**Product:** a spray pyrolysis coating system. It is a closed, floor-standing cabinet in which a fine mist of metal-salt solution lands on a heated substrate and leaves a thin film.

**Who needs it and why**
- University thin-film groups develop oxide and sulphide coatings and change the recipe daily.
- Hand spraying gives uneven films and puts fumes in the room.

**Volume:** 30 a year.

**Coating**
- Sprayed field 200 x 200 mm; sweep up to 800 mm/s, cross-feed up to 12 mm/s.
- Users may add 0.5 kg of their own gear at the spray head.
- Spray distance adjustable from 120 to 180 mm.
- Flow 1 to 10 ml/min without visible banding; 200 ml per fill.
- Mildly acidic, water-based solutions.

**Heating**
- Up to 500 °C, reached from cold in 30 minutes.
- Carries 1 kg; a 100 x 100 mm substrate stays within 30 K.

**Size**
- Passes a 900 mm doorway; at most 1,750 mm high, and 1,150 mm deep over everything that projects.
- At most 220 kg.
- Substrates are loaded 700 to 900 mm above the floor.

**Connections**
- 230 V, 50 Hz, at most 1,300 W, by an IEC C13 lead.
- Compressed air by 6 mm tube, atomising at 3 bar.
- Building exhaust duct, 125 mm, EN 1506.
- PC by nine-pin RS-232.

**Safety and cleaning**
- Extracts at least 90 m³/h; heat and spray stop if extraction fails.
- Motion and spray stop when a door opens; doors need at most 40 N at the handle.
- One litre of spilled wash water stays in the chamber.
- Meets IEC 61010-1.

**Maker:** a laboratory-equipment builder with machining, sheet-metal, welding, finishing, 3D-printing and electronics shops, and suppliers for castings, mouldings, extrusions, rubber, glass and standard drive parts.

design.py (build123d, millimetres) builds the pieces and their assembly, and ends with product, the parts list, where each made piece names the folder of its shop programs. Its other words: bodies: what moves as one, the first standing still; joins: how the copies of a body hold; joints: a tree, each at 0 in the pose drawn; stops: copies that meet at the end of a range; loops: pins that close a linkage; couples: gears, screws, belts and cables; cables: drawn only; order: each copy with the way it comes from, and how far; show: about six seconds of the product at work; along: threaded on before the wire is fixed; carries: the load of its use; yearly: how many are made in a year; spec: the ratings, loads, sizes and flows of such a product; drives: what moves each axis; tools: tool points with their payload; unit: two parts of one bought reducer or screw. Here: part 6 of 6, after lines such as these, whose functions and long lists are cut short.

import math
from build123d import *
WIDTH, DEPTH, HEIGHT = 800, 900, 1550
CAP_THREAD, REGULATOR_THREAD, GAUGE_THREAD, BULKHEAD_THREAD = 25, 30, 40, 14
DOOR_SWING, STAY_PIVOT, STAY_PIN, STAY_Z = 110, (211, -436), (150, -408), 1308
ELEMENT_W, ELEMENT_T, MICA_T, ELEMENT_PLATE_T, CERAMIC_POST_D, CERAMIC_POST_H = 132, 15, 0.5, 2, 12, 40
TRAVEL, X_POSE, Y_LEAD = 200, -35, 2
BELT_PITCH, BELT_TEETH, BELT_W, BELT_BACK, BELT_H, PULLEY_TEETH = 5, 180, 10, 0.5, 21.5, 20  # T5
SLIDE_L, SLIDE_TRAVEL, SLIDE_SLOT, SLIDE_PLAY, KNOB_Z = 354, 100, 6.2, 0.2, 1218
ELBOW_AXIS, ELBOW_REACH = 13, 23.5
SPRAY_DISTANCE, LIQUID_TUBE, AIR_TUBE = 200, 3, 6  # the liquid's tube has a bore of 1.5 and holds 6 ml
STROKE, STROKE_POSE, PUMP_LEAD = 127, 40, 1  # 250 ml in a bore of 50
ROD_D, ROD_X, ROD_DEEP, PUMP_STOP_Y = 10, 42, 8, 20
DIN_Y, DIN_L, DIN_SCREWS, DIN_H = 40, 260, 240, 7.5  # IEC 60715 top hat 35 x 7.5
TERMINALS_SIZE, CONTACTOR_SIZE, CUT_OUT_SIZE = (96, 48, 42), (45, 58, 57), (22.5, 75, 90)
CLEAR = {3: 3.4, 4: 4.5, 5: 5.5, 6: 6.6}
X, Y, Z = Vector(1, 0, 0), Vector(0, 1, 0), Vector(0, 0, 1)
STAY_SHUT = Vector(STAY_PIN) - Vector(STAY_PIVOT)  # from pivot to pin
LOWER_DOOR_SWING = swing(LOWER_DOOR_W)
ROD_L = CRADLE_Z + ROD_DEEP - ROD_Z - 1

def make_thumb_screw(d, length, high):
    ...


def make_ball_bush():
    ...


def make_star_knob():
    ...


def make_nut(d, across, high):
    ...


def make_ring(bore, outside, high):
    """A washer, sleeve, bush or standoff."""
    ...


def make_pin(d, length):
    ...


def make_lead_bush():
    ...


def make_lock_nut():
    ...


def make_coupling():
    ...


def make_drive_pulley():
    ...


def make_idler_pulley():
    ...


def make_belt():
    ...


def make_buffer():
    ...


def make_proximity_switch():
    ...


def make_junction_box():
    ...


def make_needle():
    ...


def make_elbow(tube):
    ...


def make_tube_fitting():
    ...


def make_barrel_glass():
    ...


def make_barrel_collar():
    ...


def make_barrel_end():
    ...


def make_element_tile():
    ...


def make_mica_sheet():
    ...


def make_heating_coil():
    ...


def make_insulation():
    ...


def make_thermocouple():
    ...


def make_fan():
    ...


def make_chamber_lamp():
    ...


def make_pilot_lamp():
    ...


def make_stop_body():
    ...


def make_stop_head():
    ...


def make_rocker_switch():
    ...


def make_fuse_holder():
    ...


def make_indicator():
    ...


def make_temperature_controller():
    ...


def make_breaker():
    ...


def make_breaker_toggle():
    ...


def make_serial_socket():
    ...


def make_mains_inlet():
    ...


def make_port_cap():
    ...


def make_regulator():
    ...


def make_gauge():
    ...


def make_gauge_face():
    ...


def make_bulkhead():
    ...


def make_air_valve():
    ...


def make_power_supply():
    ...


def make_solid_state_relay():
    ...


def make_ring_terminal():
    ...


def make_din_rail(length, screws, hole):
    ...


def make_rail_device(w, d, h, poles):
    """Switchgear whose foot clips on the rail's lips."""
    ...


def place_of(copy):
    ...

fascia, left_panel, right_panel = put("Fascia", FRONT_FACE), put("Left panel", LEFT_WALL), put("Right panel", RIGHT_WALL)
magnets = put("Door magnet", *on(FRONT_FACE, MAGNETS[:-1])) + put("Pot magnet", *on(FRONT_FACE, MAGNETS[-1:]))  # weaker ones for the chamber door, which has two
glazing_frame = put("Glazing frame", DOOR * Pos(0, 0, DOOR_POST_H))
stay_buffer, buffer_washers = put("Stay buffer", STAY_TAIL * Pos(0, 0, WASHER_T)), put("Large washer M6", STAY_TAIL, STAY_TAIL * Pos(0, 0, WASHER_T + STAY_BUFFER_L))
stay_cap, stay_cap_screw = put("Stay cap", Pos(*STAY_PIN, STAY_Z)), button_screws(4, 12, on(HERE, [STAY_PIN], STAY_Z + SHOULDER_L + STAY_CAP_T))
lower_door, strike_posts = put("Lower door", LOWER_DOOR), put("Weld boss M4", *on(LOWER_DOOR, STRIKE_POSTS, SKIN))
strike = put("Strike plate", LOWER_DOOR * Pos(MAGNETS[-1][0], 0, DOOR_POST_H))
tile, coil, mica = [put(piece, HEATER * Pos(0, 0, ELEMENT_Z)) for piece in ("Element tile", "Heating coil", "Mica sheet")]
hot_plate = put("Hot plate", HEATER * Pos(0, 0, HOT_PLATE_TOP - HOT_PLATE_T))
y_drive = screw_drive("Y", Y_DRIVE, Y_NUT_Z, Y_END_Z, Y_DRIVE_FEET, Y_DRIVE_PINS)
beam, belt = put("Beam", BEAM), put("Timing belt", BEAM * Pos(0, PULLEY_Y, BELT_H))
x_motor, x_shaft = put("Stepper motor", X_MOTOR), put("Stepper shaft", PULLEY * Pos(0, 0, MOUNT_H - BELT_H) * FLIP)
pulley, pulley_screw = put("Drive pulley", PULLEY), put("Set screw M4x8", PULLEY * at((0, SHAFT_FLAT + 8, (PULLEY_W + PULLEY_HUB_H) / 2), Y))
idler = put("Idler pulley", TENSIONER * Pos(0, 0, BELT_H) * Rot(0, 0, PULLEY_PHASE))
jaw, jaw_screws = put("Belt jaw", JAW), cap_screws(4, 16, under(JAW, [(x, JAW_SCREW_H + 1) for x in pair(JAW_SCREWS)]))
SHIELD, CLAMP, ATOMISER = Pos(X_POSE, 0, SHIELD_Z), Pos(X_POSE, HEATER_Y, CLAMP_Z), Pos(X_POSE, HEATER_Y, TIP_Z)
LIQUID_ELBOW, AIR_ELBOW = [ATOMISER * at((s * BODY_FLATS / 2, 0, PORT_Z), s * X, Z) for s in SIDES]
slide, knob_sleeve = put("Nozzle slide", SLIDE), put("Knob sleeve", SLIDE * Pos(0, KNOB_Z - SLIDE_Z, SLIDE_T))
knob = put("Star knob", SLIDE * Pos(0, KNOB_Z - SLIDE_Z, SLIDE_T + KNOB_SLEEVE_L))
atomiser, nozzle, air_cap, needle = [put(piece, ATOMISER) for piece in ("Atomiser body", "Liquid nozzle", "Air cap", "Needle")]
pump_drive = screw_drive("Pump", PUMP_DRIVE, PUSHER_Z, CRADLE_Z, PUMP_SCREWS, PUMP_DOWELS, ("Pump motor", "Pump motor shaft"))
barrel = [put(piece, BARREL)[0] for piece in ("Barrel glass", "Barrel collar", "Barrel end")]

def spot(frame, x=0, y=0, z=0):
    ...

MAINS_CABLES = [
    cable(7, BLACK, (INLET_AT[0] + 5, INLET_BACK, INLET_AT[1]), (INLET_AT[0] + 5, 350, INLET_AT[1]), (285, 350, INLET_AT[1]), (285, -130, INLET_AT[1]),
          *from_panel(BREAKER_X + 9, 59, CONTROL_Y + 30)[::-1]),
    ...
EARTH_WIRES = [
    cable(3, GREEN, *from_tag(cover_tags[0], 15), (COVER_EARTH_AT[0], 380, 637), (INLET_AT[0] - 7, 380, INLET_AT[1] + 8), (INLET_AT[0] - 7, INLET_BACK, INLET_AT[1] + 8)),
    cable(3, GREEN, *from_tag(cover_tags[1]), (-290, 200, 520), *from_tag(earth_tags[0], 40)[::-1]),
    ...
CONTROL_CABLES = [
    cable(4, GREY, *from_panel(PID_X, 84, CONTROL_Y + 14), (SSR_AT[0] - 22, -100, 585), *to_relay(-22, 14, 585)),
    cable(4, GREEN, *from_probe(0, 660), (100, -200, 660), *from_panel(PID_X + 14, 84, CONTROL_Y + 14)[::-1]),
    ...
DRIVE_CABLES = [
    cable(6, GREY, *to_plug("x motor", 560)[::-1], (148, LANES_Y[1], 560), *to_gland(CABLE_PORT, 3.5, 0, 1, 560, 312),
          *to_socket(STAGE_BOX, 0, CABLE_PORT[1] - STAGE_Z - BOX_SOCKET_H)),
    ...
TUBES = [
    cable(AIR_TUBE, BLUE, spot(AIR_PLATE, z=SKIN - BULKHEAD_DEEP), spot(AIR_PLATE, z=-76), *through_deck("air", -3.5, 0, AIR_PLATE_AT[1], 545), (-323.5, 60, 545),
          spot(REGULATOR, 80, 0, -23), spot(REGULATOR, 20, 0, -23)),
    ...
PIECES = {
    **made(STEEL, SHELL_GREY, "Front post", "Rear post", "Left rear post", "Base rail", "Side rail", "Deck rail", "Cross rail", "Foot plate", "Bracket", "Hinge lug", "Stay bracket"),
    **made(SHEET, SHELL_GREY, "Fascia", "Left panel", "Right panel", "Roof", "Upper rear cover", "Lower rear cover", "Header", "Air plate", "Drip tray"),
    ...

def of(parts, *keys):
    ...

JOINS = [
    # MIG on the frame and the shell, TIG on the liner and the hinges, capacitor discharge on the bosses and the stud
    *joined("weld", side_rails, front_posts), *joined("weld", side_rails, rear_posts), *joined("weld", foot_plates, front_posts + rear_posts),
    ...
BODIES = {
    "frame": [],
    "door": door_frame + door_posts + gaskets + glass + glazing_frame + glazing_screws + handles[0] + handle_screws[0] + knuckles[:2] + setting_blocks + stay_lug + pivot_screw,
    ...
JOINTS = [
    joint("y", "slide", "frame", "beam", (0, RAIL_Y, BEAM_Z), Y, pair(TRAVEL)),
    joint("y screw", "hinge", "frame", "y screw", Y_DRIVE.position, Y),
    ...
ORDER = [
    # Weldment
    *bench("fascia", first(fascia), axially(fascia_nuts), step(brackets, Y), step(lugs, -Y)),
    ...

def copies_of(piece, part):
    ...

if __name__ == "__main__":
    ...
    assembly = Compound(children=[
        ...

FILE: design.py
        *copies_of("Lock nut", make_lock_nut()),  # Lock nut
        *copies_of("Coupling", make_coupling()),  # Coupling
        place_of("Drive pulley-1") * make_drive_pulley(),  # Drive pulley-1
        place_of("Idler pulley-1") * make_idler_pulley(),  # Idler pulley-1
        place_of("Timing belt-1") * make_belt(),  # Timing belt-1
        *copies_of("Buffer", make_buffer()),  # Buffer
        *copies_of("Proximity switch", make_proximity_switch()),  # Proximity switch
        *copies_of("Pump limit switch", make_proximity_switch()),  # Pump limit switch
        *copies_of("Door switch", make_proximity_switch()),  # Door switch
        *copies_of("Junction box", make_junction_box()),  # Junction box
        place_of("Star knob-1") * make_star_knob(),  # Star knob-1
        *copies_of("Thumb screw", make_thumb_screw(5, 16, 11.5)),  # Thumb screw
        place_of("Needle-1") * make_needle(),  # Needle-1
        place_of("Liquid elbow-1") * make_elbow(LIQUID_TUBE),  # Liquid elbow-1
        place_of("Air elbow-1") * make_elbow(AIR_TUBE),  # Air elbow-1
        place_of("Tube fitting-1") * make_tube_fitting(),  # Tube fitting-1
        *copies_of("Guide rod", make_pin(ROD_D, ROD_L)),  # Guide rod
        *copies_of("Ball bush", make_ball_bush()),  # Ball bush
        place_of("Barrel glass-1") * make_barrel_glass(),  # Barrel glass-1
        place_of("Barrel collar-1") * make_barrel_collar(),  # Barrel collar-1
        place_of("Barrel end-1") * make_barrel_end(),  # Barrel end-1
        place_of("Element tile-1") * make_element_tile(),  # Element tile-1
        place_of("Heating coil-1") * make_heating_coil(),  # Heating coil-1
        place_of("Mica sheet-1") * make_mica_sheet(),  # Mica sheet-1
        *copies_of("Ceramic post", make_ring(CLEAR[5], CERAMIC_POST_D, CERAMIC_POST_H)),  # Ceramic post
        place_of("Lead bush-1") * make_lead_bush(),  # Lead bush-1
        place_of("Insulation-1") * make_insulation(),  # Insulation-1
        *copies_of("Thermocouple", make_thermocouple()),  # Thermocouple
        place_of("Exhaust fan-1") * make_fan(),  # Exhaust fan-1
        place_of("Chamber lamp-1") * make_chamber_lamp(),  # Chamber lamp-1
        *copies_of("Port cap", make_port_cap()),  # Port cap
        *copies_of("Port nut", make_nut(CAP_THREAD, 32, 5)),  # Port nut
        place_of("Regulator-1") * make_regulator(),  # Regulator-1
        place_of("Regulator nut-1") * make_ring(REGULATOR_THREAD, 42, 5),  # Regulator nut-1
        place_of("Gauge-1") * make_gauge(),  # Gauge-1
        place_of("Gauge face-1") * make_gauge_face(),  # Gauge face-1
        place_of("Gauge nut-1") * make_nut(GAUGE_THREAD, 46, 5),  # Gauge nut-1
        place_of("Bulkhead fitting-1") * make_bulkhead(),  # Bulkhead fitting-1
        place_of("Bulkhead nut-1") * make_nut(BULKHEAD_THREAD, 17, 2.5),  # Bulkhead nut-1
        place_of("Air valve-1") * make_air_valve(),  # Air valve-1
        place_of("Mains inlet-1") * make_mains_inlet(),  # Mains inlet-1
        place_of("Pilot lamp-1") * make_pilot_lamp(),  # Pilot lamp-1
        place_of("Pilot lamp nut-1") * make_nut(16, 19, 3),  # Pilot lamp nut-1
        place_of("Stop button body-1") * make_stop_body(),  # Stop button body-1
        place_of("Stop button head-1") * make_stop_head(),  # Stop button head-1
        place_of("Stop button nut-1") * make_nut(22, 27, 5),  # Stop button nut-1
        place_of("Fuse holder-1") * make_fuse_holder(),  # Fuse holder-1
        place_of("Fuse holder nut-1") * make_nut(12, 15, 3),  # Fuse holder nut-1
        *copies_of("Rocker switch", make_rocker_switch()),  # Rocker switch
        place_of("Start switch-1") * make_rocker_switch(),  # Start switch-1
        *copies_of("Indicator", make_indicator()),  # Indicator
        place_of("Temperature controller-1") * make_temperature_controller(),  # Temperature controller-1
        place_of("Breaker-1") * make_breaker(),  # Breaker-1
        place_of("Breaker toggle-1") * make_breaker_toggle(),  # Breaker toggle-1
        place_of("Serial socket-1") * make_serial_socket(),  # Serial socket-1
        place_of("Power supply-1") * make_power_supply(),  # Power supply-1
        place_of("Solid-state relay-1") * make_solid_state_relay(),  # Solid-state relay-1
        place_of("Mounting rail-1") * make_din_rail(DIN_L, DIN_SCREWS, CLEAR[4]),  # Mounting rail-1
        place_of("Terminal block-1") * make_rail_device(*TERMINALS_SIZE, 8),  # Terminal block-1
        place_of("Contactor-1") * make_rail_device(*CONTACTOR_SIZE, 5),  # Contactor-1
        place_of("Cut-out relay-1") * make_rail_device(*CUT_OUT_SIZE, 3),  # Cut-out relay-1
        *copies_of("Ring terminal", make_ring_terminal()),  # Ring terminal
        *copies_of("Silicone ring terminal", make_ring_terminal()),  # Silicone ring terminal
    ])

product = {
    "name": "Spray pyrolysis equipment",
    "yearly": 30,
    "pieces": PIECES,
    "bodies": BODIES,
    "joins": JOINS,
    "joints": JOINTS,
    "stops": [{"joint": "door", "at": 0, "between": glazing_frame + magnets[:1]}, {"joint": "door", "at": DOOR_SWING, "between": buffer_washers[:1] + stay_cap},
              {"joint": "lower door", "at": 0, "between": strike + magnets[-1:]}, {"joint": "lower door", "at": LOWER_DOOR_SWING, "between": lower_door + fascia},
              {"joint": "nozzle height", "at": 0, "between": slide + knob}, {"joint": "nozzle height", "at": -SLIDE_TRAVEL, "between": slide + knob}],
    "loops": [{"between": ["stay", "frame"], "type": "slot", "at": [*STAY_PIN, STAY_Z], "axis": list(Z), "along": list(STAY_SHUT.normalized())}],
    "couples": [{"follows": "y screw", "drive": "y", "ratio": -360 / Y_LEAD, "between": of(y_drive, "screw", "nut"), "unit": True},
                {"follows": "pump screw", "drive": "dispenser", "ratio": -360 / PUMP_LEAD, "between": of(pump_drive, "screw", "nut"), "unit": True},
                {"follows": "x motor", "drive": "x", "ratio": 360 / (PULLEY_TEETH * BELT_PITCH), "between": jaw + pulley, "belt": belt[0]},
                {"follows": "idler", "drive": "x motor", "between": idler + pulley, "belt": belt[0]}],
    # At 1.5, 0.96 and 0.6 A the motors of X, Y and the dispenser hold 0.64, 0.41 and 0.26 N m, and run with 0.55, 0.35 and 0.23.
    # The screws of Y and the dispenser are 30 and 17 % efficient. X needs 29 N to bring head, payload, rotor and tubes to full speed in 25 mm;
    # the dispenser needs 150 N for its O-ring and 0.2 bar, and 10 N for the seals and the rolling of its cocked ball bushes.
    "drives": [{"joint": "x", "by": x_motor + x_shaft, "rated": 34, "peak": 40, "speed": 800},
               {"joint": "y", "by": of(y_drive, "motor", "shaft"), "rated": 330, "peak": 390, "speed": 12},
               {"joint": "dispenser", "by": of(pump_drive, "motor", "shaft"), "rated": 245, "peak": 275, "speed": 4}],
    "tools": [{"on": air_cap[0], "at": list(ATOMISER.position), "payload_kg": 0.5}],
    # 230 V 50 Hz, 6 A: inlet, two-pole breaker with 30 mA earth-leakage trip, terminal block. From there by two-core cables: pilot lamp, temperature controller,
    #   power supply, and the heater's 4.3 A through rocker, fuse, contactor and solid-state relay. By three-core cables, with earth: fan (it has no switch) and lamp (through its rocker).
    #   By four-core cables: air-flow switch and cut-out relay. Two cores feed each whenever the breaker is on, so that both are ready before a start, and two reach its contact.
    # Stop circuit, 230 V: stop button and the contacts of cut-out relay and air-flow switch in series with the contactor's coil, which the start switch pulls in and its own third pole holds.
    #   The contactor cuts heater, motors and valve, and stays out until the start switch is pressed again; the fan runs on.
    # 24 V, 8.8 A from the power supply: to the board's logic by a 500 mA fuse, and to its drivers and valve output (2.3 A at most) through the contactor,
    #   a 3.15 A time-lag fuse and the board's door relay. One two-core cable runs from the supply to pins 1 and 2 of the board's plug; a second from its other
    #   pair of terminals to the contactor's second and fourth poles, and a third from there to pins 4 and 3.
    #   Two door switches in series feed that relay's coil. The microcontroller reads the chain, the motor rail and the drivers' fault line, and ends the run if one changes.
    #   X, Y and pump motor: one TMC2226 each, good for 1.6 A rms without a pause, by four-core cables; X by way of the two junction boxes.
    #   Six limit switches: inputs of the board, on which a broken wire reads as a limit.
    #   Air valve: a MOSFET output, 0.17 A, behind a 500 mA fuse of its own. Neither brakes nor encoders.
    #   Plugs on the board: JST NV for the supply (10 A), VH for the motors, XH for switches and valve, PH for indicators and serial line.
    # 5 V, 0.2 A from the board's regulator: microcontroller, RS-232 transceiver, three indicators.
    # Thermocouples: one to the controller, which drives the solid-state relay with 12 V, and one to the cut-out relay.
    # Earth: from the inlet to the lower cover and the stud on the deck; from there to supply, hot plate, heater box, console and frame, and on to liner and upper cover;
    #   and to the terminal block's earth bar, from which the third cores go to the earth terminals of fan and lamp.
    "cables": MAINS_CABLES + EARTH_WIRES + CONTROL_CABLES + DRIVE_CABLES + TUBES,
    "order": ORDER,
    "carries": [{"on": hot_plate, "newtons": 10}],
    # The nozzle is set and the syringe filled by hand; the motors run only when both doors are shut
    "show": [{"move": {"door": 100, "lower door": 100}, "seconds": 1}, {"move": {"nozzle height": -50, "dispenser": -40}, "seconds": 1},
             {"move": {"door": 0, "lower door": 0}, "seconds": 1}, {"move": {"x": -65, "y": -100}, "seconds": 0.7},
             *[{"move": {"x": x, "y": -100 + 40 * k, "dispenser": -40 + 24 * k}, "seconds": 0.7} for k, x in enumerate((135, -65, 135, -65, 135), 1)]],
    "spec": {"grams": 175000,
             "size": [WIDTH, None, HEIGHT], "volts": 230, "watts": 1300, "hot": {hot_plate[0]: 500, tile[0]: 600, coil[0]: 800},
             "flows": [{"of": "air", "bar": 3, "in": list(spot(AIR_ELBOW, 10, 0, ELBOW_AXIS)), "out": list(spot(ATOMISER, 0.65, 0, 0.3))},
                       {"of": "water", "bar": 1, "in": list(spot(LIQUID_ELBOW, 10, 0, ELBOW_AXIS)), "out": list(spot(ATOMISER, z=0.3))}],
             "loads": [{"in": barrel[0], "bar": 7}]},  # the stalled dispenser on a blocked nozzle, with the 50 ml barrel; the 250 ml one reaches 1.4
}
